Hand-over note: visit to a window maker with several plants

They need a hand-guided manipulator, balanced by compressed air, with a suction gripper for insulating glass. One person must take panes from a leaning rack and set them on the glazing bench. Two people lift them now, and backs are suffering.

**Work**
- Panes up to 25 kg, the smallest 450 x 750 mm.
- Grip height from 500 to 1,400 mm above the floor.
- Working radius from 1.0 to 2.3 m round the machine's standing place.
- Racks lean 4 to 16 degrees from plumb. Each work place keeps one rack type.
- Panes are turned a quarter turn on the way.
- Guiding push of 50 N at most.
- A parked arm stays put against a sideways push of 70 N at its outer end.

**Site**
- Dry indoor hall with a concrete floor that may be drilled. The roof may carry nothing. Clear height is 4.0 m.
- Floor space 600 x 600 mm.
- The stacker that brings it in lifts 350 kg.
- Dry shop air at 7 bar through a G3/8 thread. There is no other energy at the post.

**Safety**
- EN 14238, and EN 13155 for the gripper.
- If the air fails, the pane stays up.
- If one vacuum hose fails, the grip still holds twice the load.
- A hanging pane must not be let go by an operating mistake.
- If a pane is lost, the arm must not leap.

**Business**
- We expect 150 a year over all customers. It is a middle-priced product: they compare offers, but their safety officer has the last word.
- We are a steel fabricating and machining shop. At this volume, casting dies and injection moulds do not pay back, and one fitter with a hoist assembles each machine.

---

## What the pane asks of the arm

The pane weighs 245 N. I estimate 26 kg for gripper, control box and neck, 14 kg for the outer arm, 18 kg for the head between the arms and 33 kg for the inner arms. At 2.6 m of reach these tip the column with about 2 kNm. About 98 kg, or 966 N, acts at the end of the lifting arm, and only a quarter of it is glass. The balance must therefore carry the machine first and switch the pane's share on and off.

## Standing on the floor

The roof is ruled out, so the choice is ballast or anchors. On a loose 600 mm base, pane, tool and arms at 2.3 m tip the machine with about 1,800 Nm. Over half the base that needs 1,800 / (0.3 x 9.81) = 610 kg in all, far more than the stacker lifts. I anchor a 500 mm plate with four M16 anchors on a 420 mm square. Over the diagonal, the worst anchor sees 2,000 / 0.594 = 3.4 kN.

The column is 152.4 x 4.5 mm tube. Its weakest section is at the 80 mm hand hole for the feed hose: about 46 MPa, before the hole's edge effect, in S355.

## Lifting without a swinging load

A rope balancer is cheaper, but the pane sits ahead of the hanging point, so the tool would tip until the weight hung plumb. A rigid parallelogram keeps the head level at every height.

One long arm would cover only a narrow ring, not 1.0 to 2.3 m. I use a lifting arm of 1,150 mm, a 290 mm head and a 1,070 mm outer arm on an upright elbow. Lifting 30 degrees either way gives 1,150 mm of travel.

The two lifting arms are 90 x 3 mm square tube, 220 mm apart. If one carried all the bending where the cylinder pushes, it would see 966 x 915 mm over 25,100 mm³, or 35 MPa. Each pivot has a 25 mm pin in two sealed double-row ball bearings. With the elbow square, the outer arm twists the head with 0.64 kNm. Half of that over the 77 mm between bearings is 4.1 kN, and I estimate 5.5 kN with the lift load and 8.8 kN when the load runs onto a buffer, against a static rating of 14.3 kN.

## Air instead of counterweight

A counterweight 0.5 m behind the pivot would weigh 98 x 1.15 / 0.5 = 225 kg. It would break the mass limit and could not follow the pane. A cylinder pushes the arms 235 mm from the pivot, a ratio of 4.9. The need is 4.8 kN at the top of the lift. A 100 mm bore at 7 bar gives 5.5 kN; an 80 mm bore would give 3.5 kN.

The cylinder leans slightly as it rocks, so a balance set at level drifts by about 2 percent, or 20 N, at the bottom. That uses part of the 50 N push, so the piston has a low-friction lip seal and the arms' pivots run on ball bearings.

One regulator balances the empty tool. A dial adds up to 25 kg, and a relay follows the higher signal.

## Turning joints that carry tipping

The slew spindle runs in taper roller bearings about 565 mm apart, which leaves 3.5 kN on each. Its bending reverses as the load goes round. A 100 mm cone therefore leads from the 70 mm seat to the 62 mm shank, and the shoulder has a 1 mm radius. Nominal stress is 60 MPa at the shoulder and 68 MPa where the shank begins.

The elbow has two 40 mm taper roller bearings. Its spindle is bored 24 mm for the hoses, which leaves 641 Nm over 5,470 mm³, or 117 MPa before the notch. This is one of the highest stresses in the arm. The load always hangs on the same side of this spindle, so the stress does not reverse. The 0.8 mm root radius raises it about 2.3 times, to some 270 MPa, against a yield of 335 MPa for S355 this thick. Fatigue is not shown yet: it must be worked out for the shoulders of both spindles, and for this one's weld to the brake lug, before release.

Slew and elbow each have a disc and an air caliper. At 2,040 N and friction 0.4 on two faces, the slew brake holds 0.8 x 2,040 x 0.13 = 212 Nm. The same caliper serves both.

## Holding glass twice over

Four 130 mm cups stand on two rails, and each rail is the duct of its own vacuum circuit with its own tank. The vacuum switches open at 70 kPa. Over a 114 mm inner lip, one cup then pulls 714 N. With friction 0.5, two cups hold 714 N in shear. An upright pane then hangs 127 mm off their line, which loads each cup with about 135 N against 357 N, or 2.6 times. Crosswise, with a lean of 16 degrees and the pane's middle 55 mm off centre, it is about 2.2 times; at 60 kPa it would be only 1.9. The ejector reaches 85 kPa and draws again at 75, which costs air and a longer wait at each grip.

A spring pin locks the frame every 90 degrees. The lean is set by a jack screw and clamped by a lever, since each place keeps one rack. The gripper's weight rests on the screw, so nothing drops when the lever is loosened.

## When air, hose or operator fails

A blocking valve on the cylinder shuts when the supply falls, and a burst valve sits between the two. If the tool rises too fast, an overspeed valve traps air above the piston as a cushion.

Release needs both hands. The cylinder then bleeds slowly, and the vacuum breaks only once its pressure has fallen, as it does when the pane stands, but also when the arm rests on its bottom buffer. This works from 6 kg; the smallest pane, with two 4 mm sheets, weighs 6.7 kg.

## Made by cutting, welding and turning

At 150 a year, plates are laser-cut, arms are sawn tube, and the steel bearing housings are turned and welded in. Their seats are bored after welding, because the weld would pull them out of line. The fork is screwed and dowelled to the hub, so both slew seats lie open at the hub's ends for boring. Calipers are milled from aluminium. The fork covers and the box lid are thermoformed ABS, which needs only simple tools. Bearings, valves, cups, seals and fittings are bought.

## Hoses, assembly and service

Air rises through the slew spindle to a rotary union and the valve cabinet. Supply and signal hoses follow the upper arm, drop through the elbow spindle and reach the tool through a four-passage rotary joint. A second such joint carries vacuum to the turning frame, so neither tool nor frame winds up its hoses.

The fitter anchors the column, bolts on the pedestal, lowers the hub, then adds fork, arms, head, cylinder, outer arm and tool. Sleeves enter the fork and head from outside, so welded gaps need no shims. Screws under the fork covers level the elbow axis. The cabinet has a hinged door.

## Check against the brief

- Payload 25 kg: to be tested with a full load. By estimated weights 4.8 kN is needed and 5.5 kN available, but the blocking valve shuts once the signal comes within 0.3 bar of the supply, which leaves 5.5 x 6.7 / 7 = 5.26 kN. Seal friction and the filter regulator's pressure drop still come off that. The parts must be weighed and both losses measured; if too little is left, the bore must grow.
- Smallest pane: met, the cups span 385 x 680 mm.
- Radius: met, 2,458 mm outward at both ends of the lift; inward to about 870 mm.
- Grip height: met, 452 to 1,560 mm at the least favourable lean.
- Rack lean: met, 2 to 18 degrees. Quarter turn: met, the frame locks every 90 degrees.
- Push of 50 N: to be tested.
- Parking: met, 212 / 2.51 = 84 N at full reach on the slew brake, and 155 / 1.07 = 145 N on the elbow brake. The tool can still swivel, and a cut brake hose frees both brakes. That stays open: each caliper needs a piloted check valve at its port, and to open these valves a release line from the tool, with a fifth passage in the tool's rotary joint. None of this is in the model yet.
- Clear height: met, about 3.5 m with the hose arch.
- Floor space: met, 500 x 500 mm. Mass: met by estimate, 240 kg.
- Air supply: met, 7 bar through G3/8, and nothing is electric.
- Pane stays up without air: provided for, to be tested.
- One vacuum hose lost: met by calculation, 2.6 times with an upright pane and 1.9 x 70 / 60 = 2.2 times with a leaning crosswise pane 55 mm off centre. Both rest on the assumed friction of 0.5, which a pull test on the buyer's glass must confirm; if it is lower, the switches must be set to a deeper vacuum or the cups must grow.
- Release by mistake: missed in one case. With a crosswise or short upright pane and the arm resting on its bottom buffer, only the two-hand buttons guard it. Before any machine is built, the line that tells the tool the cylinder's pressure must get a position valve that fills it with supply air from just above that buffer downward, and so bars the vacuum's release; grip heights from 452 to 500 mm are to spare for it. Its seat, cam and hoses are still to be worked out: it must trip within the last 48 / 4.9 = 10 mm of the piston's travel, and shut the line off from the cylinder, so that no supply air gets into the balance. The model does not have this valve.
- Lost pane: to be tested. EN 14238 and EN 13155: to be tested.
- Price: not costed.

design.py (build123d, millimetres) builds the pieces and their assembly, and ends with product, the parts list, where each made piece names the folder of its shop programs. Its other words: bodies: what moves as one, the first standing still; joins: how the copies of a body hold; joints: a tree, each at 0 in the pose drawn; stops: copies that meet at the end of a range; loops: pins that close a linkage; followers: pushed along until they touch; springs: their two ends; order: each copy with the way it comes from, and how far; show: about six seconds of the product at work; stands: false if it is held, hung or bolted down; mounted: what a wall, door or bench holds; carries: the load of its use; yearly: how many are made in a year; spec: the ratings, loads, sizes and flows of such a product; drives: what moves each axis; tools: tool points with their payload; harnesses: wires and cables with their ends, holds and runs, cut to length. Part 1 of 6:

FILE: design.py
"""Pneumatic column manipulator for 25 kg, with a four-cup suction tool for insulating glass."""

from collections import namedtuple
from math import asin, atan2, cos, degrees, hypot, radians, sin, tan

from build123d import *


UP, DOWN, EAST, WEST, FAR, NEAR = (0, 0, 1), (0, 0, -1), (1, 0, 0), (-1, 0, 0), (0, 1, 0), (0, -1, 0)
SIDES = (-1, 1)

# Threads: major diameter, pitch, tap drill. G threads are ISO 228 air ports.
Thread = namedtuple("Thread", "d pitch drill")
M4, M5, M6, M8, M10, M12 = Thread(4, 0.7, 3.3), Thread(5, 0.8, 4.2), Thread(6, 1, 5), Thread(8, 1.25, 6.8), Thread(10, 1.5, 8.5), Thread(12, 1.75, 10.2)
M16F, M24F, M25F, M40F, M60F = Thread(16, 1.5, 14.5), Thread(24, 2, 22), Thread(25, 1.5, 23.5), Thread(40, 1.5, 38.5), Thread(60, 2, 58)
G18, G14, G38, G12 = Thread(9.73, 0.907, 8.8), Thread(13.16, 1.337, 11.8), Thread(16.66, 1.337, 15.25), Thread(20.96, 1.814, 19.25)

# A drilled hole: mouth, direction, diameter, depth, its thread if it is tapped, and its countersink.
Drilling = namedtuple("Drilling", "at along d depth thread thread_depth sink", defaults=(None, 0, 0))


def tapped(at, along, thread, depth, drilled=None):
    return Drilling(at, along, thread.drill, drilled or depth + 3 * thread.pitch, thread, depth)


def polar(radius, angle):
    return radius * cos(radians(angle)), radius * sin(radians(angle))


def circle_of(count, radius, start=0):
    return [polar(radius, start + 360 * k / count) for k in range(count)]


def corners(x, y):
    return [(sx * x, sy * y) for sx in SIDES for sy in SIDES]


# ---------------------------------------------------------------- axes and pose
FLANGE_Z = 1570
PIVOT_Z = FLANGE_Z + 1270
LINK, LINK_GAP = 1150, 220
TIE_AT, TIE_DROP = 235, LINK_GAP + 130
HEAD_REACH = 290
DROP_REACH, DROP_FALL = 1070, 655
CUPS_AHEAD, CUPS_BELOW, PANE_LEAN = 102, 1200, 18
LIFT_SWING, ELBOW_SWING, TILT_SWING = 30, 150, 16
ARM_ANGLE, DROP_HEADING, TOOL_HEADING = 5, 66, 37
EDGE, SEAL_LEAD = 0.5, 1  # lead-in chamfer on turned edges; 30 degree lead-in of a bore that takes an O-ring
SLIP = 0.3  # play of a piece that is welded into a cut hole
RIM_GAP = 0.2  # under the rim of a formed cover, so that its screws draw it onto its posts
FORMED = 0.05  # a formed sheet may come out this much thicker
SEAT_PLAY = 0.02  # inner rings slide onto their spindles and pins, and are clamped there
BUSH_NIP, BUSH_PLAY = 0.04, 0.08  # interference of a sintered bush, and its free play, of which 0.05 is left once it is pressed in
RUNNING_PLAY = 0.04  # of sleeves, pilots and the shoulders of screws in bored or reamed holes
LIP_PRESS = 0.15  # a U-seal's lips are drawn this far into their walls
NIP, BALL_NIP = 0.04, 0.015  # interference of a taper roller bearing's ring in its seat, and of a ball bearing's

# ---------------------------------------------------------------- column and slew spindle
BASE_SIZE, BASE_T, BASE_CORNER, DRAIN_D = 500, 20, 20, 125
ANCHORS, ANCHOR_HOLE = corners(210, 210), 18  # four M16 floor anchors
GUSSET_T, GUSSET_OUTLINE = 8, [(12, 0), (170, 0), (170, 20), (25, 260), (0, 260), (0, 12)]
COLUMN_D, COLUMN_WALL = 152.4, 4.5
FLANGE_D, COLUMN_FLANGE_T, PEDESTAL_FLANGE_T, FLANGE_PILOT = 220, 20, 15, 90
FLANGE_BOLTS, FLANGE_HOLE = circle_of(4, 192 / 2), 13.5  # the washers stand clear of the column's fillet weld
COLUMN_LENGTH = FLANGE_Z - COLUMN_FLANGE_T - BASE_T
INLET_Z, INLET_HEADING = 1475, 215
INLET_BOSS_D, INLET_BOSS_L, INLET_BOSS_PROUD = 24, 12, 4
INLET_SEAT = Drilling((*polar(COLUMN_D / 2, INLET_HEADING), INLET_Z - BASE_T), (*polar(-1, INLET_HEADING), 0), INLET_BOSS_D + SLIP, 9)
INLET_PORT = tapped((0, 0, INLET_BOSS_L), DOWN, G38, INLET_BOSS_L + 3)
INLET_HEX, PORT_THREAD = 7, 9  # the inlet's hexagon; the length of a G3/8 nipple
HATCH_Z, HATCH_HEADING, HATCH_HOLE, HATCH_H, HATCH_ARC, HATCH_T, HATCH_SCREWS = 1465, 90, 80, 120, 76, 2, (-50, 50)  # hand hole for the feed hose
HATCH_HOLES = [tapped((*polar(COLUMN_D / 2, HATCH_HEADING), HATCH_Z - BASE_T + z), (*polar(-1, HATCH_HEADING), 0), M4, 7) for z in HATCH_SCREWS]
DISC_PLATE, DISC_T, PEG_HOLE, PEG_HOLES = 6, 5.6, 10.5, 12  # the discs are ground flat on both faces
PEDESTAL_D, SLEW_DISC_Z, SPINDLE_FOOT = 114, 133, 75
PEDESTAL_H = SLEW_DISC_Z - DISC_T / 2
PEDESTAL_OUT = [(FLANGE_PILOT, -5, PEDESTAL_FLANGE_T), (PEDESTAL_D, PEDESTAL_FLANGE_T, PEDESTAL_H)]
PEDESTAL_IN = [(SPINDLE_FOOT, -5, PEDESTAL_H)]
SLEW_DISC_D, SLEW_PEG_R, SLEW_DISC_SCREWS = 290, 108, circle_of(6, 47.5)
LOCK_SCREW_Z = 108
PEDESTAL_HOLES = [*(tapped((x, y, PEDESTAL_H), DOWN, M6, 13) for x, y in SLEW_DISC_SCREWS), tapped((0, -PEDESTAL_D / 2, LOCK_SCREW_Z), FAR, M12, 25)]
# Taper roller bearings and lip seals: bore, outside, width
SLEW_LOWER, SLEW_UPPER, ELBOW_BEARING = (70, 100, 20), (60, 95, 23), (40, 68, 19)
SLEW_SEAL, ELBOW_SEAL = (80, 100, 10), (48, 68, 8)
SLEW_LOWER_Z, SLEW_UPPER_Z, SPINDLE_NECK_Z, SPINDLE_TOP, SPINDLE_NECK_D = 165, 730, 770, 791, 32  # above the column flange
SLEW_NUT_Z = SLEW_UPPER_Z + SLEW_UPPER[2]
SLEW_TAKE_UP = 4  # seat and thread run on under the upper cone, so that the nut sets both bearings whatever the welded hub's length
SPINDLE_OUT = [(SPINDLE_FOOT + 0.08, 10, PEDESTAL_H), (SLEW_SEAL[0], PEDESTAL_H, SLEW_LOWER_Z), (SLEW_LOWER[0] - SEAT_PLAY, SLEW_LOWER_Z, SLEW_LOWER_Z + 28),
               (62, SLEW_LOWER_Z + 28, SLEW_UPPER_Z - SLEW_TAKE_UP), (SLEW_UPPER[0] - SEAT_PLAY, SLEW_UPPER_Z - SLEW_TAKE_UP, SPINDLE_NECK_Z),
               (SPINDLE_NECK_D, SPINDLE_NECK_Z, SPINDLE_TOP)]
SPINDLE_BORE, SPINDLE_PORT_DEPTH = 16, 16
SPINDLE_TAPER, SPINDLE_ROOT_R = 100, 1  # the bending reverses as the load slews: a cone leads off the lower seat, and its shoulder has a radius

# ---------------------------------------------------------------- hub and fork
HUB_D, HUB_WALL = 139.7, 4
HUB_BORE = HUB_D - 2 * HUB_WALL
FOOT_Z, FOOT_T, FOOT_R, FOOT_NOSE, FOOT_NOSE_W = 1722, 20, 85, 225, 90
FORK_Z, FORK_PLATE_T, FORK_PLATE = 2356, 15, (160, 150)
# The fork is a weldment of its own, screwed and dowelled onto the hub, so both seats lie open at the hub's ends when they are bored
HUB_TOP, SEAT_FLANGE_T = FORK_Z - FORK_PLATE_T, 20
HUB_LENGTH, UPPER_SEAT_H = HUB_TOP - SEAT_FLANGE_T - FOOT_Z - FOOT_T, HUB_TOP - FLANGE_Z - SLEW_UPPER_Z
LOWER_SEAT_OUT = [(HUB_BORE - SLIP, -17, 6), (118, 6, 32)]
LOWER_SEAT_IN = [(SLEW_LOWER[1] - NIP, -17, SLEW_LOWER[2]), (93, SLEW_LOWER[2], 32)]
UPPER_SEAT_OUT = [(HUB_BORE - SLIP, -10, UPPER_SEAT_H - SEAT_FLANGE_T), (HUB_D, UPPER_SEAT_H - SEAT_FLANGE_T, UPPER_SEAT_H)]  # its seam is dressed flush
UPPER_SEAT_IN = [(89, -10, 0), (SLEW_UPPER[1] - NIP, 0, SLEW_UPPER[2]), (SLEW_UPPER[1] + 2, SLEW_UPPER[2], UPPER_SEAT_H)]
FORK_SCREW_R, FORK_SINK_D, FORK_SINK, DOWEL_D, DOWEL_L, DOWEL_PROUD = 59, 15, 8.5, 8, 16, 6
FORK_SCREWS = [at for angle in (16, 40) for at in corners(*polar(FORK_SCREW_R, angle))]
FORK_DOWELS, DOWEL_HOLE = circle_of(2, FORK_SCREW_R, 65), 8.2  # the dowels are tight in the hub and slip into the fork
SEAT_THREADS = [tapped((x, y, UPPER_SEAT_H), DOWN, M8, 16) for x, y in FORK_SCREWS]
SEAT_DOWELS = [Drilling((x, y, UPPER_SEAT_H), DOWN, DOWEL_D, DOWEL_L - DOWEL_PROUD + 2) for x, y in FORK_DOWELS]
HUB_MOUTH, HUB_CAP, HUB_CAP_T, HUB_CAP_SCREWS, UNION_AF = 96, (136, 100), 4, [(-59, 0), (59, 0)], 36
UNION_STAY, UNION_PLAY = (44, 45), 0.5
FORK_PLATE_HOLES = [*(tapped((x, y, FORK_PLATE_T), DOWN, M6, 11, FORK_PLATE_T + 1) for x, y in HUB_CAP_SCREWS), *(Drilling((x, y, 0), UP, DOWEL_HOLE, DOWEL_PROUD + 2) for x, y in FORK_DOWELS)]
FORK_W, FORK_GAP, UPRIGHT_T, LEVEL_ROOM = 160, 102, 10, 42
FORK_H = PIVOT_Z - FORK_Z
FORK_FACE = FORK_GAP / 2 + UPRIGHT_T
WELD_BEVEL = 8  # an upright is butt-welded from outside and dressed flush, so that hub cap and cover meet no bead
GLIDE_D, GLIDE_T, GLIDE_SINK, GLIDE_AT = 42, 5, 13.44, (58, -291)
BREATHER_AT, SPARE_HOLE_AT = (22, -398), (59, -388)
UPRIGHT_HOLES = [tapped((x, y, 0), UP, M6, UPRIGHT_T + 2) for x, y in (GLIDE_AT, (-GLIDE_AT[0], GLIDE_AT[1]), BREATHER_AT, SPARE_HOLE_AT)]
LEVEL_BAR_W, LEVEL_BAR_T, LEVEL_SCREW_DROP = 46, 20, LINK_GAP + 55
LEVEL_BLOCK, LEVEL_BLOCK_AT, LEVEL_SCREW_OFF, LEVEL_SCREW_L = (30, 24, 12), 28, 12, 35  # a screw goes 5 in on full thread, and 5 out under the cover
LEVEL_BLOCK_HOLES = [tapped((0, 0, LEVEL_BLOCK[2]), DOWN, M12, LEVEL_BLOCK[2] + 4)]
COVER_DEPTH, COVER_WALL, COVER_EDGE = 40, 3.1, 7
COVER_CROWN_R, COVER_CROWN_RISE, COVER_FACE_W, COVER_CHIN = 62, 10, 152, 9
COVER_SCREWS = [(0, 52), (0, 22 - FORK_H)]
POST_D, COVER_POST_L = 12, RIM_GAP + COVER_DEPTH - COVER_WALL
COVER_POST_HOLES = [tapped((0, 0, COVER_POST_L), DOWN, M5, 12)]
CYLINDER_FOOT = (-185, 0, 1783)
CYLINDER_POST_W, CYLINDER_POST_T, POST_BUSH_D = 52, 25, 32
CYLINDER_POST_H = CYLINDER_FOOT[2] - FOOT_Z - FOOT_T

# ---------------------------------------------------------------- parallelogram
ARM_SIZE, ARM_WALL, ARM_CORNER, ARM_END_R, END_CAP_T, VENT_D = 90, 3, 7, 47, 3, 6
ARM_CAP_R, ARM_CAP_W, ARM_CAP_ARC = ARM_END_R - 1, ARM_SIZE - 2 * ARM_WALL - SLIP, 112
PIVOT_BEARING, PIVOT_RING_D = (25, 52, 20.6), 34  # sealed double-row 3205: 14.3 kN at rest, against 5.5 with the elbow square and 8.8 on the buffer
PIN_D = PIVOT_BEARING[0]
BOSS_D, BOSS_L = 64, 98
BOSS_STATIONS = (0, -TIE_AT, -LINK)
BEARING_AT = BOSS_L / 2 - PIVOT_BEARING[2]
BOSS_OUT = [(BOSS_D, -BOSS_L / 2, BOSS_L / 2)]
PIVOT_SEAT = PIVOT_BEARING[1] - BALL_NIP
# The far bearing stops on its shoulder. The near one is pressed in by both rings until it meets the spacer, so no ball takes the pin screws' pull
SHOULDER_GAP = 0.3
BOSS_IN = [(PIVOT_SEAT, -BOSS_L / 2, SHOULDER_GAP - BEARING_AT), (47, SHOULDER_GAP - BEARING_AT, BEARING_AT), (PIVOT_SEAT, BEARING_AT, BOSS_L / 2)]
SPACER_D, SPACER_BORE = 31, 25.2
SPACER_OUT = [(SPACER_D, -BEARING_AT, -5), (BOSS_IN[1][0] - 0.4, -5, 5), (SPACER_D, 5, BEARING_AT)]  # its collar keeps it in line for the pin
SPACER_IN = [(SPACER_BORE, -BEARING_AT, BEARING_AT)]
SHIM_L = (FORK_GAP - BOSS_L) / 2
END_FLOAT = 0.2  # at fork and head, sleeves go onto the pin from outside and stand this proud, so the welded gap needs no fitting
RIVET_NUT_D, RIVET_NUT_HEAD = 9, 1.5  # M6 rivet nuts take the hose clips
ARM_CLIPS = [Drilling((x, 0, -ARM_SIZE / 2), UP, RIVET_NUT_D, 6) for x in (-365, -650, -935)]
CHEEK_T = 8
TIE_END_R, TIE_WAIST_R = 36, 47
LINK_PIN_L, FORK_PIN_L = FORK_GAP + 2 * CHEEK_T, 2 * (FORK_FACE + END_FLOAT + LEVEL_BAR_T)
PIN_END_PLAY, PIN_THREAD = 1, 17  # an arm's pin is shorter than what it passes, so that its end washers clamp the stack
WASHER_D, WASHER_T, WASHER_HOLE, WASHER_SINK = 38, 6, 8.5, 17.92

# ---------------------------------------------------------------- balancing cylinder, along its axis from the foot pin
BARREL_AF, BORE, ROD_D = 125, 100, 35
FOOT_CAP_Z, BARREL_Z, BARREL_END, CYLINDER_TOP = 43, 70, 495, 510
FOOT_CAP_FLOOR, HIGH_STOP, WELL_Z, WELL_D, ROD_BUSH_D, ROD_BUSH_L = 83, 416, 448, 80, 41, 25
BUFFER_D, BUFFER_T, WIPER_D, WIPER_SEAT, WIPER_H = 65, 20, 45, 5, 8  # a buffer gives about 9 when the load runs in at 0.5 m/s
LOW_STOP = FOOT_CAP_FLOOR + BUFFER_T
BLANK_D = 137
CAP_SCREWS, CAP_SINK_D, CAP_SINK = circle_of(8, 59, 22.5), 11, 7
VENT_PORT = tapped((0, BARREL_AF / 2, 400), NEAR, G18, 8, 15)  # the upper chamber breathes here, above the seal's track
DRAIN_WAY = Drilling((-BARREL_AF / 2, 0, WELL_Z + 3), EAST, 10.5, 15)  # the well drains to its low side
BARREL_HOLES = [*(tapped((x, y, z), way, M6, 18) for z, way in ((BARREL_Z, UP), (BARREL_END, DOWN)) for x, y in CAP_SCREWS), VENT_PORT, DRAIN_WAY]
SEAL_ROOT, SEAL_CORD, SEAL_WIDTH = 94.2, 3.5, 4.6
FOOT_SEAL_Z, ROD_CAP_SEAL_Z, OVERSPEED_L = 77, 486, 20  # the upper chamber is tight but for its overspeed valve
PISTON_SEAL, PISTON_SEAL_Z = (88, BORE, 8.5), 6  # bore, outside and width of a U-seal, greased for life
PISTON_GROOVE = (PISTON_SEAL[0], PISTON_SEAL_Z - 0.5, PISTON_SEAL_Z + PISTON_SEAL[2])
LANDING_Z, AIR_WAY_R, BURST_VALVE_L = FOOT_CAP_FLOOR + 8, 39, 40  # a boss holds the lower buffer, and the air comes in beside it
FOOT_CAP_OUT = [(BLANK_D, FOOT_CAP_Z, BARREL_Z), (BORE - 0.1, BARREL_Z, FOOT_CAP_FLOOR), (ROD_D, FOOT_CAP_FLOOR, LANDING_Z)]
FEED_PORT = tapped((0, BARREL_AF / 2, 56.5), NEAR, G38, 12)
SENSE_PORT = tapped((*polar(BARREL_AF / 2, 45), FEED_PORT.at[2]), (*polar(-1, 45), 0), G18, 7.5)
FOOT_CAP_HOLES = [hole for mouth, angle, d in ((FEED_PORT, 90, 10), (SENSE_PORT, 45, 5)) for hole in (
    mouth, Drilling(mouth.at, mouth.along, d, (BARREL_AF + d) / 2 - AIR_WAY_R), Drilling((*polar(AIR_WAY_R, angle), FOOT_CAP_FLOOR), DOWN, d - 1, 26))]
ROD_CAP_OUT = [(BORE - 0.1, HIGH_STOP, BARREL_END), (BLANK_D, BARREL_END, CYLINDER_TOP)]
ROD_CAP_IN = [(ROD_BUSH_D, HIGH_STOP, HIGH_STOP + ROD_BUSH_L), (ROD_D + 2, HIGH_STOP + ROD_BUSH_L, WELL_Z - WIPER_SEAT), (WIPER_D, WELL_Z - WIPER_SEAT, WELL_Z), (WELL_D, WELL_Z, CYLINDER_TOP)]
DRAIN_PORT = tapped((-BORE / 2, 0, DRAIN_WAY.at[2]), EAST, G18, 8, 12)
DRAIN_SHANK, DRAIN_THREAD = (BARREL_AF - BORE) / 2, 6
CLEVIS_R, CLEVIS_T, CLEVIS_GAP, CLEVIS_ROOT = 30, 12, 26, 76
FOOT_PIN_L = CLEVIS_GAP + 2 * CLEVIS_T + 0.6  # its washers seat on the pin, and leave the lugs unbent
CLEVIS_SCREW, CLEVIS_SCREW_L = tapped((*polar(CLEVIS_R, 20), CLEVIS_T / 2), (*polar(-1, 20), 0), M6, 20), 16  # locks the pin, so that it turns in the bush
# Measured down from the rod pin
ROD_END_H, ROD_END_BALL_W, ROD_NUT_H, COLLAR_D, COLLAR_T, PISTON_DROP, PISTON_L = 94, 31, 22, 62, 8, 486.8, 58
ROD_SHOULDER = ROD_END_H + ROD_NUT_H + COLLAR_T
ROD_OUT = [(M24F.d, PISTON_L - PISTON_DROP - 38, PISTON_L - PISTON_DROP), (ROD_D, PISTON_L - PISTON_DROP, -ROD_SHOULDER), (M24F.d, -ROD_SHOULDER, -60)]
ROD_RELIEFS = [(21, ROD_OUT[0][2] - 4, ROD_OUT[0][2]), (21, -ROD_SHOULDER, 4 - ROD_SHOULDER)]
PISTON_OUT = [(BORE - 0.4, 0, 45), (BUFFER_D, 45, PISTON_L)]
GUIDE_GROOVE = (97, 22, 37)
PISTON_HOLE = tapped((0, 0, PISTON_L), DOWN, M24F, 42)

# ---------------------------------------------------------------- head, from its upper pin
HEAD_R, HEAD_NOSE, HEAD_FLOOR, HEAD_WEB_T, HEAD_WEB_R = 46, 372, -108, 6, 8
HEAD_KNEE, HEAD_THROAT = (-168, HEAD_FLOOR), (-64, -166)
HEAD_BROW = [(-342, 23), (-HEAD_NOSE, -6)]
HEAD_WEB_LINE = [(7 - HEAD_NOSE, -4), (7 - HEAD_NOSE, HEAD_FLOOR + 7), (HEAD_KNEE[0] + 2, HEAD_FLOOR + 7), (HEAD_THROAT[0], HEAD_THROAT[1] + 8)]
DECK_Z, DECK_T, DECK_BACK = -12, 8, 70
ELBOW_CAP, ELBOW_CAP_SCREWS, ELBOW_GROMMET = (130, 90), [(-55, 0), (55, 0)], (26, 20)
DECK_HOLES = [tapped((x, y, DECK_T), DOWN, M5, DECK_T + 2) for x, y in ELBOW_CAP_SCREWS]
DECK_FRONT = HEAD_WEB_LINE[0][0] + HEAD_WEB_T / 2 + HEAD_REACH
ELBOW_DISC_Z, ELBOW_DISC_D, ELBOW_PEG_R, ELBOW_DISC_BORE = -170, 220, 70, 56
ELBOW_FOOT, ELBOW_D, ELBOW_LOWER_Z, ELBOW_UPPER_Z = ELBOW_DISC_Z + DISC_T / 2, 80, -155, -50
ELBOW_NUT_Z, ELBOW_TOP = ELBOW_UPPER_Z + ELBOW_BEARING[2], DECK_Z + DECK_T / 2
ELBOW_HOUSING_OUT = [(104, ELBOW_FOOT, ELBOW_FOOT + 10), (ELBOW_D, ELBOW_FOOT + 10, ELBOW_TOP)]
ELBOW_SEAT = ELBOW_BEARING[1] - NIP
ELBOW_HOUSING_IN = [(ELBOW_SEAT, ELBOW_FOOT, ELBOW_LOWER_Z + ELBOW_BEARING[2]), (63, ELBOW_LOWER_Z + ELBOW_BEARING[2], ELBOW_UPPER_Z), (ELBOW_SEAT, ELBOW_UPPER_Z, ELBOW_TOP)]
ELBOW_DISC_SCREWS = circle_of(6, 46, 15)
ELBOW_HOUSING_HOLES = [tapped((x, y, ELBOW_FOOT), UP, M5, 12) for x, y in ELBOW_DISC_SCREWS]
PEG_D, PEG_H, PEG_STUD = 20, 15, 20
PEG_OUT = [(M10.d, -PEG_STUD, 0), (PEG_D, 0, PEG_H)]
PEG_THREAD_END, PEG_TOMMY_HOLE = -3.5, Drilling((PEG_D / 2, 0, PEG_H / 2), WEST, 5, PEG_D + 1)

# ---------------------------------------------------------------- drop arm, from the elbow axis at the height of the head's upper pin
BEAM_SIZE, BEAM_WALL, BEAM_CORNER, BEAM_TAIL, BEAM_END, BEAM_Z = 60, 4, 6, 50, 635, -239
BEAM_COLLAR_T = 12
BEAM_TOP, BEAM_FLOOR = BEAM_Z + BEAM_SIZE / 2, BEAM_Z - BEAM_SIZE / 2
BRAKE_LUG_R = 30
# The striker stands in a slot of the brake lug, with a buffer on each flank: 25 kg swung in at 0.5 m/s presses one in by 5
STRIKER_W, STRIKER_H, STRIKER_T, STRIKER_R = 20, 31, 15, 63
PEG_BUFFER_T = ELBOW_PEG_R * sin(radians(180 - ELBOW_SWING)) - (PEG_D + STRIKER_T) / 2
ELBOW_SPINDLE_OUT = [(ELBOW_BEARING[0], BEAM_FLOOR - 6, BEAM_TOP + FOOT_T), (ELBOW_SEAL[0], BEAM_TOP + FOOT_T, ELBOW_LOWER_Z), (ELBOW_BEARING[0] - SEAT_PLAY, ELBOW_LOWER_Z, ELBOW_NUT_Z + 16)]
ELBOW_SPINDLE_BORE, SHOULDER_R = 24, 0.8  # the hoses' way; the root under the lower cone
BEAM_CLIPS = [Drilling((x, 0, BEAM_FLOOR), UP, RIVET_NUT_D, 7) for x in (170, 480)]
DROP_TUBE_D, DROP_TUBE_WALL, DROP_BEND_R, DROP_KNEE, DROP_SLOPE = 51, 3.2, 100, 780, 50
JOINT_FLANGE_D, JOINT_FLANGE_T, JOINT_FLANGE_BORE, JOINT_SCREW_R = 82, 10, 30, 34
PILOT_D, PILOT_H, PILOT_RECESS = 54, 3, 3.5
SWIVEL_SCREWS, SPIN_SCREWS = circle_of(4, JOINT_SCREW_R, 45), circle_of(4, JOINT_SCREW_R)  # the swivel is screwed on from below, the spin joint from behind its plate
SWIVEL_FLANGE_HOLES = [tapped((x, y, 0), UP, M6, JOINT_FLANGE_T + 2) for x, y in SWIVEL_SCREWS]
DROP_LINE = [(BEAM_END - 90, BEAM_Z), (DROP_KNEE, BEAM_Z), (DROP_REACH, BEAM_Z - (DROP_REACH - DROP_KNEE) * tan(radians(DROP_SLOPE))), (DROP_REACH, JOINT_FLANGE_T - DROP_FALL)]
DROP_ALONG, DROP_ACROSS = Vector(cos(radians(DROP_SLOPE)), 0, -sin(radians(DROP_SLOPE))), Vector(sin(radians(DROP_SLOPE)), 0, cos(radians(DROP_SLOPE)))
PLUG_WELDS = [Drilling((DROP_LINE[0][0] - BEAM_COLLAR_T / 2, 0, z), way, 9, 6) for z, way in ((BEAM_TOP, DOWN), (BEAM_FLOOR, UP))]  # filled by the welds to the heel
DROP_CLIPS = [Drilling(tuple(Vector(DROP_KNEE, 0, BEAM_Z) + DROP_ALONG * run - DROP_ACROSS * DROP_TUBE_D / 2), tuple(DROP_ACROSS), RIVET_NUT_D, 7) for run in (110, 330)]

# ---------------------------------------------------------------- brake caliper, from the disc's middle plane on the piston's axis
BRAKE_INSET, PAD_D, PAD_T, PAD_GAP, ANVIL_GAP = 15, 22, 8, 0.6, 0.6
BRAKE_STROKE = PAD_GAP + ANVIL_GAP
CALIPER_FACE, CALIPER_BACK, CALIPER_W, CALIPER_FOOT, CALIPER_NECK, CALIPER_TOP, CALIPER_BEVEL = -20, 50, 54, -28, 39, 49, 4
THROAT, THROAT_W, ANVIL_POCKET = 19, 12, -13
BRAKE_PLATE, BRAKE_PLATE_T, BRAKE_PLATE_CORNER, BRAKE_PLATE_HOLE, BRAKE_SCREWS = 76, 8, 5, 36, corners(30, 30)
BRAKE_D, BRAKE_BORE, BRAKE_SEAT, BRAKE_CROWN, BRAKE_TOP, BRAKE_PISTON_Z = 70, 63, 47, 84, 92, 70
BRAKE_BARREL_OUT = [(BRAKE_D - 0.1, BRAKE_SEAT, BRAKE_TOP)]
BRAKE_BORE_LINE = [(BRAKE_BORE / 2 + SEAL_LEAD, BRAKE_SEAT), (BRAKE_BORE / 2, BRAKE_SEAT + SEAL_LEAD / tan(radians(30))), (BRAKE_BORE / 2, BRAKE_CROWN)]
BRAKE_PORT = tapped((0, 0, BRAKE_TOP), DOWN, G18, 11)
BRAKE_PISTON_OUT = [(PAD_D - 0.06, DISC_T / 2 + PAD_GAP + PAD_T, BRAKE_PISTON_Z), (BRAKE_BORE - 0.15, BRAKE_PISTON_Z, BRAKE_CROWN)]
BRAKE_SEAL, BRAKE_SEAL_Z = (53, BRAKE_BORE, 7), 80.5
BRAKE_GROOVE = (BRAKE_SEAL[0], BRAKE_SEAL_Z - BRAKE_SEAL[2], BRAKE_SEAL_Z + 0.5)
BRAKE_SPRING_D, BRAKE_SPRING_WIRE, BRAKE_SPRING_FREE, BRAKE_SPRING_COILS = 32, 3, 36, 3.5
# The caliper floats on two shoulder screws through the tongue that carries it; wave springs keep its fixed pad off the disc
GUIDES, GUIDE_D, GUIDE_L = [(-12.5, side * 20) for side in SIDES], 8, 35
GUIDE_HOLE = 8.1  # in the tongue, where both screws slide at once
TONGUE_END, TONGUE_W, TONGUE_NOTCH, WAVE_SPRING = -3, 60, PAD_D + 3, (8.2, 12, 3)
SLOT_END, SLOT_FLOOR = TONGUE_END + 1, CALIPER_NECK - FOOT_T - WAVE_SPRING[2]
GUARD_SPAN, GUARD_SLOT, GUARD_SCREWS = (-22, 15), 9, [(34, -13), (34, 6)]
TIE_SCREW_HOLES = [tapped((x, y, CALIPER_TOP), DOWN, M6, 13) for x, y in BRAKE_SCREWS]
ADJUSTER_HOLE = tapped((0, 0, CALIPER_FOOT), UP, M12, 19, 23)
GUIDE_BORES = [Drilling((x, y, BRAKE_SEAT), DOWN, GUIDE_D, 12) for x, y in GUIDES]
GUIDE_THREADS = [tapped((x, y, SLOT_FLOOR), DOWN, M6, 12, 14) for x, y in GUIDES]
BRAKE_VENT = tapped((CALIPER_BACK, 0, 16), WEST, G18, 8)
GUARD_HOLES = [tapped((x, side * CALIPER_W / 2, z), (0, -side, 0), M6, 12) for side in SIDES for x, z in GUARD_SCREWS]
CALIPER_HOLES = [BRAKE_VENT, Drilling(BRAKE_VENT.at, WEST, 4, 27), Drilling((24, 0, BRAKE_SEAT), DOWN, 4, 32), *GUARD_HOLES, *GUIDE_BORES, *GUIDE_THREADS]
SLEW_BRAKE_R, ELBOW_BRAKE_R = SLEW_DISC_D / 2 - BRAKE_INSET, ELBOW_DISC_D / 2 - BRAKE_INSET
FOOT_TAIL, LUG_TAIL, TAIL_SCREW_BACK = SLEW_BRAKE_R + TONGUE_END, ELBOW_BRAKE_R + TONGUE_END, 28
FOOT_GUIDES = [Drilling((SLEW_BRAKE_R + x, y, FOOT_T), DOWN, GUIDE_HOLE, FOOT_T + 3) for x, y in GUIDES]
BRAKE_LUG_HOLES = [Drilling((-ELBOW_BRAKE_R - x, y, FOOT_T), DOWN, GUIDE_HOLE, FOOT_T + 3) for x, y in GUIDES]

# ---------------------------------------------------------------- four-passage rotary joint of tool swivel and pane spin, down from its flange
JOINT_D, JOINT_L, JOINT_BEARING_Z = 55, 115, -26
JOINT_BEARING, JOINT_RING_D = (25, 47, 12), 32  # sealed 6005
JOINT_SEAT = JOINT_BEARING[1] - BALL_NIP
LAND_BEARING, LAND_RING_D = (30, 47, 9), 35  # sealed 6906
LAND_D, JOINT_CORD = LAND_BEARING[0], 2  # the seals' land is wider than the thread that passes them first
LAND_LEAD = (0.8, 3)  # its 15 degree lead-in
JOINT_HOUSING_OUT = [(JOINT_D, -JOINT_L, -JOINT_FLANGE_T), (JOINT_FLANGE_D, -JOINT_FLANGE_T, 0), (PILOT_D - RUNNING_PLAY, 0, PILOT_H)]
JOINT_RELIEFS = [(43, z, z + 2) for z in (LAND_BEARING[2] - JOINT_L, JOINT_BEARING_Z - 2)]  # only the outer rings touch the housing
JOINT_HOUSING_IN = [(JOINT_SEAT, -JOINT_L, JOINT_RELIEFS[0][1]), JOINT_RELIEFS[0], (LAND_D + 0.2, JOINT_RELIEFS[0][2], JOINT_RELIEFS[1][1]), JOINT_RELIEFS[1], (JOINT_SEAT, JOINT_BEARING_Z, PILOT_H)]
PASSAGE_D, PASSAGE_PITCH, PASSAGE_R, PASSAGE_HEADINGS = 6, 15, 6.5, (90, 270, 180, 0)
PASSAGE_Z = [-42 - PASSAGE_PITCH * k for k in range(4)]
JOINT_SEAL_Z = [PASSAGE_Z[0] + PASSAGE_PITCH * (0.5 - k) for k in range(5)]
JOINT_SEAL_ROOT = LAND_D - SEAT_PLAY + 2 * 0.9 * JOINT_CORD  # a tenth of squeeze, as they turn
JOINT_GROOVES = [*((JOINT_SEAL_ROOT, z - 1.3, z + 1.3) for z in JOINT_SEAL_Z), *((LAND_D + 4, z - 2.5, z + 2.5) for z in PASSAGE_Z)]
JOINT_HOUSING_HOLES = [*(tapped((x, y, 0), DOWN, M6, JOINT_FLANGE_T + 2) for x, y in SPIN_SCREWS), *(Drilling((x, y, 0), DOWN, 6.6, JOINT_FLANGE_T + 1) for x, y in SWIVEL_SCREWS),
                       *(tapped((-JOINT_D / 2, 0, z), EAST, G18, 7.5, 9.5) for z in PASSAGE_Z),
                       *(Drilling((-JOINT_D / 2, 0, z), EAST, 4.5, 16) for z in PASSAGE_Z)]
SHAFT_D, SHAFT_END, SHAFT_TOP, SHAFT_SPIGOT, OUTLET_Z = 42, -148, -2, 35.7, -132
JOINT_NUT_Z = JOINT_BEARING_Z + JOINT_BEARING[2]
# The nut clamps the upper inner ring on the land's shoulder; the lower ring floats, so no ball takes the nut's pull
JOINT_SHAFT_OUT = [(SHAFT_SPIGOT, SHAFT_END - 12, SHAFT_END), (SHAFT_D, SHAFT_END, -JOINT_L - 3), (LAND_RING_D - 1, -JOINT_L - 3, -JOINT_L - END_FLOAT),
                   (LAND_D - SEAT_PLAY, -JOINT_L - END_FLOAT, JOINT_BEARING_Z), (JOINT_BEARING[0] - SEAT_PLAY, JOINT_BEARING_Z, SHAFT_TOP)]
PASSAGE_ENDS = [(SHAFT_TOP, DOWN), (JOINT_SHAFT_OUT[0][1], UP)]  # drilled from both ends and plugged
JOINT_SHAFT_HOLES = [hole for heading, z in zip(PASSAGE_HEADINGS, PASSAGE_Z) for hole in (
    *(Drilling((*polar(PASSAGE_R, heading), end), way, PASSAGE_D, 81) for end, way in PASSAGE_ENDS),
    Drilling((*polar(LAND_D / 2, heading), z), (*polar(-1, heading), 0), 4, LAND_D / 2 - PASSAGE_R, sink=5.5),
    tapped((*polar(SHAFT_D / 2, heading), OUTLET_Z), (*polar(-1, heading), 0), G18, 7.5, 9.5),
    Drilling((*polar(SHAFT_D / 2, heading), OUTLET_Z), (*polar(-1, heading), 0), 4, SHAFT_D / 2 - PASSAGE_R))]
FITTING_L, ELBOW_RISE, ELBOW_LEG, CLIP_RISE, CLIP_BORE = 16, 12, 16, 17, 14  # push-in fittings and hose clips

# ---------------------------------------------------------------- gooseneck and control box, from the swivel's flange
NECK_D, NECK_WALL, NECK_BEND_R, NECK_BACK, NECK_SHELF, NECK_KNEE, NECK_SLOPE = 42.4, 3.2, 85, 265, -412, -790, 42
NECK_RUN, WRAP_RUN, WRAP_TOP, WRAP_D, WRAP_WALL = 360, 195, -246, 72, 1.5
WRAP_OFFSET = (WRAP_D - NECK_D) / 2 - WRAP_WALL
WRAP_LAPS, WRAP_LAP_H = 16, 0.7  # the laps of the band are drawn as rings
BOX_W, BOX_H, BOX_CORNER, BOX_BACK_T, BOX_WALL, BOX_SEAM, BOX_DEPTH = 220, 270, 22, 4, 2, 88, 115
BOX_BEHIND, BOX_Z, LID_WALL, LID_DRAFT, LID_EDGE = 120, -228, 4.8, 2, 11
LID_RIM, LID_RIM_H, LID_RIM_BLEND = 1.5, 8, 4
BOX_SIDE_H, STAY_T = BOX_SEAM - BOX_BACK_T - RIM_GAP, 12
STAY_OUTLINE = [(-NECK_D / 2, -165), (-BOX_BEHIND, -160), (-BOX_BEHIND, -290), (-BOX_BEHIND + 28, -290), (-60, -238), (-NECK_D / 2, -238)]
STAY_HOLES = [tapped((-BOX_BEHIND, BOX_Z + y, STAY_T / 2), EAST, M6, 16) for y in (12, -50)]
STAY_SCREWS = [(0, hole.at[1] - BOX_Z) for hole in STAY_HOLES]
LID_POSTS, LID_POST_L = corners(88, 113), BOX_DEPTH - LID_WALL - BOX_BACK_T
LID_POST_HOLES = [tapped((0, 0, 0), UP, M5, 12), tapped((0, 0, LID_POST_L), DOWN, M5, 12)]
SELECTOR_AT, INDICATOR_AT, DIAL_AT, GAUGE_AT, PANEL_HOLE = (0, 70), (-10, 10), (30, -62), (-62, -62), 22.5  # 22 mm panel devices
PANEL_GRIP, DEVICE_DEPTH = LID_WALL + FORMED, 28
SCALE_D, SCALE_T, TICK_SPAN, TICK_W, TICK_DEPTH, TICK_ANGLES = 84, 1.5, (32, 39), 0.2, 0.3, range(-45, 226, 27)
LEVER_D, DIAL_STOP_D, DIAL_STOP_H, DIAL_STOP_STUD, DIAL_STOP_R = 11, 7, 26, 11, 36  # two stops keep the lever between 0 and 25 kg
DIAL_STOP_LEAD = degrees(asin((LEVER_D + DIAL_STOP_D) / 2 / DIAL_STOP_R))
DIAL_STOPS = [polar(DIAL_STOP_R, angle) for angle in (TICK_ANGLES[0] - DIAL_STOP_LEAD, TICK_ANGLES[-1] + DIAL_STOP_LEAD)]
LID_STOPS = [(DIAL_AT[0] + x, DIAL_AT[1] + y) for x, y in DIAL_STOPS]
SILENCER_PORT = Drilling((BOX_W / 2, 0, 42), WEST, 10, 4)  # the ejectors blow into the box, which breathes out on one side; the whistle sits in the other
LOGIC_SIZE, LOGIC_H, LOGIC_SCREW, LOGIC_Y, LOGIC_PITCH = (15, 56), 21, 24, 48, 16  # miniature logic valves
LOGIC_PORTS = {"And valve": ("a", "b", "out"), "Or valve": ("a", "b", "out"), "Timer valve": ("in", "out", "tap"), "Threshold valve": ("in", "pilot", "out"),
               "Vacuum switch": ("pilot", "in", "out", "tap"), "Inhibit valve": ("pilot", "in", "out", "tap"), "Two-hand valve": ("a", "b", "out", "tap"),
               "Memory valve": ("out", "reset", "set", "in")}
# A row of places on either side of the gripper's hoses, and two above it
LOGIC_PLACES = [*(Pos(LOGIC_PITCH * k, LOGIC_Y) for k in (*range(-6, 2), *range(4, 7))), *(Pos(50, 106 + LOGIC_PITCH * k) * Rot(0, 0, 90) for k in range(2))]
LOGIC_VALVES = {name: (copy, LOGIC_PLACES[k]) for name, copy, k in (
    ("grip", "And valve-1", 9), ("both", "And valve-2", 3), ("either", "Or valve-1", 4), ("brake", "Or valve-2", 12), ("pause", "Timer valve-1", 8), ("dwell", "Timer valve-2", 5),
    ("set-down", "Threshold valve-1", 7), ("alarm", "Threshold valve-2", 0), ("switch 1", "Vacuum switch-1", 6), ("switch 2", "Vacuum switch-2", 1),
    ("unload", "Inhibit valve-1", 11), ("release", "Two-hand valve-1", 10), ("memory", "Memory valve-1", 2))}
MANIFOLD, MANIFOLD_AT, MANIFOLD_SCREWS, CHECK_VALVE_X = (92, 20), (0, 108), [(-72, 0), (12, 0)], -56  # from its inlet
EJECTOR, EJECTOR_AT, EJECTOR_SCREWS = (32, 72), (-90, -62), [(0, -32), (0, 32)]
LOGIC_SCREWS = [*(tuple((place * Pos(0, side * LOGIC_SCREW)).position)[:2] for place in LOGIC_PLACES for side in SIDES),
                *((x + dx, y + dy) for (x, y), screws in ((MANIFOLD_AT, MANIFOLD_SCREWS), (EJECTOR_AT, EJECTOR_SCREWS)) for dx, dy in screws)]
BOX_BACK_HOLES = [tapped((x, y, BOX_BACK_T), DOWN, M4, BOX_BACK_T + 2) for x, y in LOGIC_SCREWS]
TANK_D, TANK_L, TANK_RISE, TANK_FOOT, TANK_AT = 48, 170, 26, 55, [(14, -19.5), (14, -81)]
TANK_SCREWS = [(x + side * TANK_FOOT, y) for x, y in TANK_AT for side in SIDES]
BULKHEAD_Y, BULKHEAD_HOLE, PORT_HOLE = 87, 10, 16
BULKHEADS = {"pilot": (-SHAFT_D / 2 - ELBOW_RISE, BULKHEAD_Y), "brake": (SHAFT_D / 2 + ELBOW_RISE, BULKHEAD_Y), "sense": (60, BULKHEAD_Y)}
GRIPPER_PORT, BOX_GROMMET = (2.5 * LOGIC_PITCH, LOGIC_Y), (24, 17)

# ---------------------------------------------------------------- gripper: x toward the glass, z up the pane, from the middle of the cups' lips
CUP_D, CUP_H, CUP_ROWS, RAIL_GAP = 130, 35, 550, 255
RAIL_SIZE, RAIL_WALL, RAIL_CORNER, CUP_BLOCK, CUP_BLOCK_L, CUP_BLOCK_END = 25, 2, 4, 30, 55, 18
RAIL_X = -CUP_H - CUP_BLOCK / 2
RAIL_L = CUP_ROWS - 2 * (CUP_BLOCK_L - CUP_BLOCK_END)
CUP_BLOCK_HOLES = [tapped((CUP_BLOCK / 2, 0, 0), WEST, G14, 12, 19), Drilling((0, 0, CUP_BLOCK_END - CUP_BLOCK_L), UP, 6, CUP_BLOCK_L - CUP_BLOCK_END)]
STUB_D, STUB_Z = 22, -115
STUB_L = (RAIL_GAP - RAIL_SIZE - SHAFT_D) / 2 - 2 * ELBOW_RISE
STUB_HOLES = [tapped((0, 0, STUB_L), DOWN, G18, 8, STUB_L + 1)]
RAIL_HOLES = [Drilling((0, RAIL_SIZE / 2, STUB_Z), NEAR, 8, 4)]
CARRIER_T, CARRIER_W, CARRIER_DISC_D, INDEX_R, INDEX_D, INDEX_LIFT = 8, 56, 164, 68, 8, 8
INDEX_SLOT, PLUNGER_THREAD = (11, INDEX_D + 0.2), 26  # radial slots take up where the lug is welded
SPIN_X = RAIL_X - RAIL_SIZE / 2 - CARRIER_T + SHAFT_END
BRACKET_GAP, BRACKET_T, BRACKET_FRONT, BRACKET_FLOOR, SPIN_PLATE_H = 90, 4, -82, -46, 86
SADDLE_RUN = (200, 385)  # along the gooseneck's last leg
BRACKET_HEEL, BRACKET_WAIST, BRACKET_BROW = (-345, 145), (SPIN_X - JOINT_FLANGE_T - 5, 55), (BRACKET_FRONT, 55)
BELLY_L = 130
# The bracket pivots on two lugs under the saddle, and a lever clamps it at the rack's lean, 2 to 18 degrees. Its weight always presses
# the handle's tie against a self-locking jack screw, which sets that lean, so nothing falls when the lever is loosened
TILT_RUN, TILT_BELOW, TILT_PIN_D, TILT_PIN_L, SADDLE_PLATE_W = 360, 50, 12, 5, 84
TILT_LUG_T, TILT_PLAY, TILT_LUG_TOP = 10, 0.4, TILT_BELOW - NECK_D / 2 - CARRIER_T
TILT_LUG_OUTLINE = [(20, TILT_LUG_TOP), (-88, TILT_LUG_TOP), (-85, -38), (20, -16)]
CLAMP_R, CLAMP_SLOT, CLAMP_WASHER, CLAMP_STUD, CLAMP_TURN = 70, 10.4, (10.5, 20, 2), 20, 90
CLAMP_AT = polar(CLAMP_R, 180 + TILT_SWING)
TILT_LUG_HOLES = [tapped((*at, TILT_LUG_T), DOWN, M10, TILT_LUG_T + 3) for at in ((0, 0), CLAMP_AT)]
CLAMP_OVERRUN = 2  # degrees of slot to spare where the tie lands on the saddle
JACK_AT, JACK_L, JACK_BLOCK, JACK_RUN_OUT = (-124, 33), 60, (20, 16, 17.5), 4
JACK_TRAVEL = JACK_L - JACK_BLOCK[2] - CARRIER_T
JACK_BLOCK_HOLES = [tapped((0, 0, JACK_BLOCK[2]), DOWN, M8, JACK_BLOCK[2] + 3), Drilling((0, 0, JACK_BLOCK[2]), DOWN, 9, JACK_RUN_OUT)]
JACK_HOLE = Drilling((JACK_AT[0] + TILT_RUN - sum(SADDLE_RUN) / 2, JACK_AT[1], 0), UP, 9, CARRIER_T + 1)
INDEX_LUG, INDEX_LUG_T, INDEX_LUG_X = (36, 34), 15, -98
INDEX_LUG_ROOT = INDEX_R - BRACKET_GAP / 2 - BRACKET_T
INDEX_LUG_HOLES = [tapped((0, 0, INDEX_LUG_T), DOWN, M16F, INDEX_LUG_T + 3)]
HANDLE_D, HANDLE_WALL, HANDLE_BEND_R, HANDLE_X, HANDLE_W, HANDLE_TOP, HANDLE_FOOT = 22, 2, 40, -276, 410, 144, -222
HANDLE_TIE = (20, 3)  # tube between the cheeks, in line with the handle's ends
HANDLE_ROOT = BRACKET_GAP / 2 + BRACKET_T
HANDLE_LINE = [(HANDLE_ROOT, HANDLE_TOP), (HANDLE_W / 2, HANDLE_TOP), (HANDLE_W / 2, HANDLE_FOOT), (-HANDLE_W / 2, HANDLE_FOOT), (-HANDLE_W / 2, HANDLE_TOP), (-HANDLE_ROOT, HANDLE_TOP)]
BUTTON_BOX, BUTTON_BOX_WALL, BUTTON_BOX_CORNER, BUTTON_BOX_L, BUTTON_VALVE_L, BUTTON_Z = 45, 2, 4, 100, 108, (5, 55)
BUTTON_SCREWS = (55, 85)
RELEASE_WINDOW = Drilling((BUTTON_BOX / 2, 0, 24), WEST, 25, 4)  # the release button lies sunk under it, round the corner from the grip button
BUTTON_BOX_HOLES = [Drilling((BUTTON_BOX / 2, 0, z), WEST, 5.5, 4) for z in BUTTON_SCREWS]
SPUR_OUT = [(20, 0, 100), (34, 100, 175)]  # ends 25 short of the turning frame, to spare a finger
SPUR_CLIP = tapped((SPUR_OUT[1][0] / 2, 0, 135), WEST, M6, 9)
PANE, PANE_SAG = (520, 990, 20), 55

# ---------------------------------------------------------------- valve cabinet: z toward its door, y up
CABINET, CABINET_AT, SHEET_T, SHEET_R, DOOR_DEPTH, DOOR_PLAY = (316, 430, 150), (42, 85, 2038), 2, 2, 26, 1
CORNER_GAP, CORNER_RELIEF = 0.3, 2
DOOR = (CABINET[0] + 2 * (SHEET_T + DOOR_PLAY), CABINET[1] + 2 * (SHEET_T + DOOR_PLAY), DOOR_DEPTH)
DOOR_Z, DOOR_LUG_T, DOOR_LUG_ROOT, DOOR_SWING = CABINET[2] + SHEET_R + SHEET_T, 8, 10, 110
HINGE_D, HINGE_PIN_D, HINGE_L, HINGE_OFF, HINGE_LEAF_T, HINGE_Z, HINGE_RISE = 11, 6, 36, 6, 3, 129, 140
HINGE_WALL, HINGE_SCREWS = HINGE_OFF + SHEET_T + DOOR_PLAY, [(22, -9), (22, -27)]
DOOR_SCREWS, CLINCH_HOLE = [(side * HINGE_RISE + along, HINGE_Z - back) for side in SIDES for back, along in HINGE_SCREWS], 6.4
LOCK_X, LOCK_GRIP, LOCK_TURN, LOCK_SQUARE, LOCK_CAM_T = 118, SHEET_T + DOOR_LUG_T, 90, 7, 3
SADDLE_W, SADDLE_T, SADDLE_ROOT, SADDLE_SCREW, SADDLE_RISE = 110, 15, 48, 42, 170
SADDLE_HOLES = [tapped((side * SADDLE_SCREW, CABINET_AT[1], SADDLE_T / 2), NEAR, M8, 15) for side in SIDES]
CABINET_SCREWS = [(CABINET_AT[0] + x, y) for x, y in corners(SADDLE_SCREW, SADDLE_RISE)]
VALVE_PLATE, VALVE_PLATE_T, VALVE_H, RESERVOIR_FOOT = (290, 380), 8, 48, 5
VALVE_Z = SHEET_T + VALVE_PLATE_T
PORT_Z = VALVE_Z + VALVE_H / 2
GROMMET_HOLE, WALL_CLIP_RISE = 20, 11
RESERVOIR_D, RESERVOIR_L, RESERVOIR_RISE = 100, 270, 52
# x, roof or floor, z: supply, arm, cylinder, slew brake
GROMMETS = [(127, 1, PORT_Z), (-113, 1, 45), (112, -1, 78), (-30, -1, 108)]
DRAINS, DRAIN_HOLE = [(60, 108), (-20, VALVE_Z + RESERVOIR_RISE)], 10  # x, z in the floor: condensate from filter and reservoir
# Each valve: its place on the plate and its two screws
VALVES = {"filter": ((55, 110), [(-18, 18), (18, -18)]), "distributor": ((-15, -30), [(0, 40), (0, -40)]), "regulator": ((115, 45), [(-14, 14), (14, -14)]),
          "shuttle": ((58, -55), [(-12, 0), (12, 0)]), "relay": ((113, -125), [(-22, 22), (22, -22)]), "guard": ((35, -168), [(-17, 0), (17, 0)]),
          "reservoir": ((-95, -40), [(-25, 140), (25, -140)])}
VALVE_SCREWS = [(x + dx, y + dy) for (x, y), screws in VALVES.values() for dx, dy in screws]
VALVE_PLATE_HOLES = [tapped((x, y, VALVE_PLATE_T), DOWN, M5, VALVE_PLATE_T + 2) for x, y in VALVE_SCREWS]


# ================================================================ shared features
def aim(at, way, across=None):
    """A place whose z points along way."""
    return Location(Plane(at, x_dir=across, z_dir=way))


def rod(d, z0, z1, mode=Mode.ADD):
    with Locations((0, 0, (z0 + z1) / 2)):
        Cylinder(d / 2, z1 - z0, mode=mode)


def block(w, h, z0, z1, r=0, mode=Mode.ADD):
    with BuildSketch(Plane.XY.offset(z0), mode=Mode.PRIVATE) as outline:
        RectangleRounded(w, h, r) if r else Rectangle(w, h)
    extrude(outline.sketch, z1 - z0, mode=mode)


def prism(across_flats, z0, z1, sides=6, mode=Mode.ADD):
    with BuildSketch(Plane.XY.offset(z0), mode=Mode.PRIVATE) as outline:
        RegularPolygon(across_flats / 2, sides, major_radius=False, rotation=0 if sides == 6 else 180 / sides)
    extrude(outline.sketch, z1 - z0, mode=mode)


def boss(at, way, d, length, mode=Mode.ADD):
    with Locations(aim(at, way)):
        Cylinder(d / 2, length, align=(Align.CENTER, Align.CENTER, Align.MIN), mode=mode)


def pierce(places, d):
    with Locations(*places):
        Hole(d / 2)


def drill(holes):
    """Drilled and tapped holes, each ending in the point of a 118 degree drill."""
    for hole in holes:
        outline = [(0, 0), (hole.d / 2, 0), (hole.d / 2, hole.depth), (0, hole.depth + hole.d / 2 / tan(radians(59)))]
        if hole.thread:
            outline[1:2] = [(hole.thread.d / 2, 0), (hole.thread.d / 2, hole.thread_depth), (hole.d / 2, hole.thread_depth)]
        if hole.sink:
            outline[1:2] = [(hole.sink / 2, 0), (hole.d / 2, (hole.sink - hole.d) / 2)]
        revolve(half_section(outline).moved(aim(hole.at, hole.along)), Axis(hole.at, hole.along), mode=Mode.SUBTRACT)


def half_section(points):
    with BuildSketch(Plane.XZ, mode=Mode.PRIVATE) as half:
        with BuildLine():
            Polyline(*points, close=True)
        make_face()
    return half.sketch


def contour(steps, inside=False):
    """Radius and height along a row of steps (diameter, from, to), with every proud edge chamfered."""
    way, points = -1 if inside else 1, []
    for k, (d, z0, z1) in enumerate(steps):
        r = d / 2
        proud_start = k == 0 or way * (d - steps[k - 1][0]) > 2 * EDGE
        proud_end = k == len(steps) - 1 or way * (d - steps[k + 1][0]) > 2 * EDGE
        points += [(r - way * EDGE, z0), (r, z0 + EDGE)] if proud_start else [(r, z0)]
        points += [(r, z1 - EDGE), (r - way * EDGE, z1)] if proud_end else [(r, z1)]
    return points


def stepped(outside, inside=None):
    """The half section of a turned piece."""
    bore = contour(inside, True) if inside else [(0, outside[0][1]), (0, outside[-1][2])]
    return half_section(contour(outside) + bore[::-1])


def groove(root, z0, z1, mouth):
    revolve(half_section([(root / 2, z0), (mouth / 2, z0), (mouth / 2, z1), (root / 2, z1)]), Axis.Z, mode=Mode.SUBTRACT)


def seal_groove(z):
    return SEAL_ROOT, z - SEAL_WIDTH / 2, z + SEAL_WIDTH / 2


def square_tube(size, wall, corner, plane):
    with BuildSketch(plane, mode=Mode.PRIVATE) as section:
        RectangleRounded(size, size, corner)
        RectangleRounded(size - 2 * wall, size - 2 * wall, corner - wall, mode=Mode.SUBTRACT)
    return section.sketch


def annulus(outside, inside, plane=Plane.XY):
    with BuildSketch(plane, mode=Mode.PRIVATE) as section:
        Circle(outside / 2)
        Circle(inside / 2, mode=Mode.SUBTRACT)
    return section.sketch


def bent_strip(middle, t, r, plane):
    """The edge view of sheet that is bent along a middle line."""
    with BuildSketch(plane, mode=Mode.PRIVATE) as section:
        with BuildLine():
            FilletPolyline(*middle, radius=r + t / 2)
        trace(line_width=t)
    return section.sketch


def bent_tube(line, radius, d, wall):
    with BuildLine(Plane.XZ, mode=Mode.PRIVATE) as path:
        FilletPolyline(*line, radius=radius)
    (x0, z0), (x1, z1) = line[:2]
    sweep(annulus(d, d - 2 * wall, Plane((x0, 0, z0), x_dir=FAR, z_dir=(x1 - x0, 0, z1 - z0))), path.wire())
    return path.wire()


def pan(w, h, depth):
    """A sheet with four folded sides and relieved corners."""
    bend = SHEET_R + SHEET_T
    for plane, span, length in ((Plane.XZ, w, h), (Plane.YZ, h, w)):
        half = (span - SHEET_T) / 2
        extrude(bent_strip([(-half, depth), (-half, SHEET_T / 2), (half, SHEET_T / 2), (half, depth)], SHEET_T, SHEET_R, plane), length / 2 - bend, both=True)
        with BuildSketch(plane, mode=Mode.PRIVATE) as sides:
            with Locations((-half, depth), (half, depth)):
                Rectangle(SHEET_T, depth - bend - CORNER_RELIEF, align=(Align.CENTER, Align.MAX))
        extrude(sides.sketch, length / 2 - SHEET_T - CORNER_GAP, both=True)
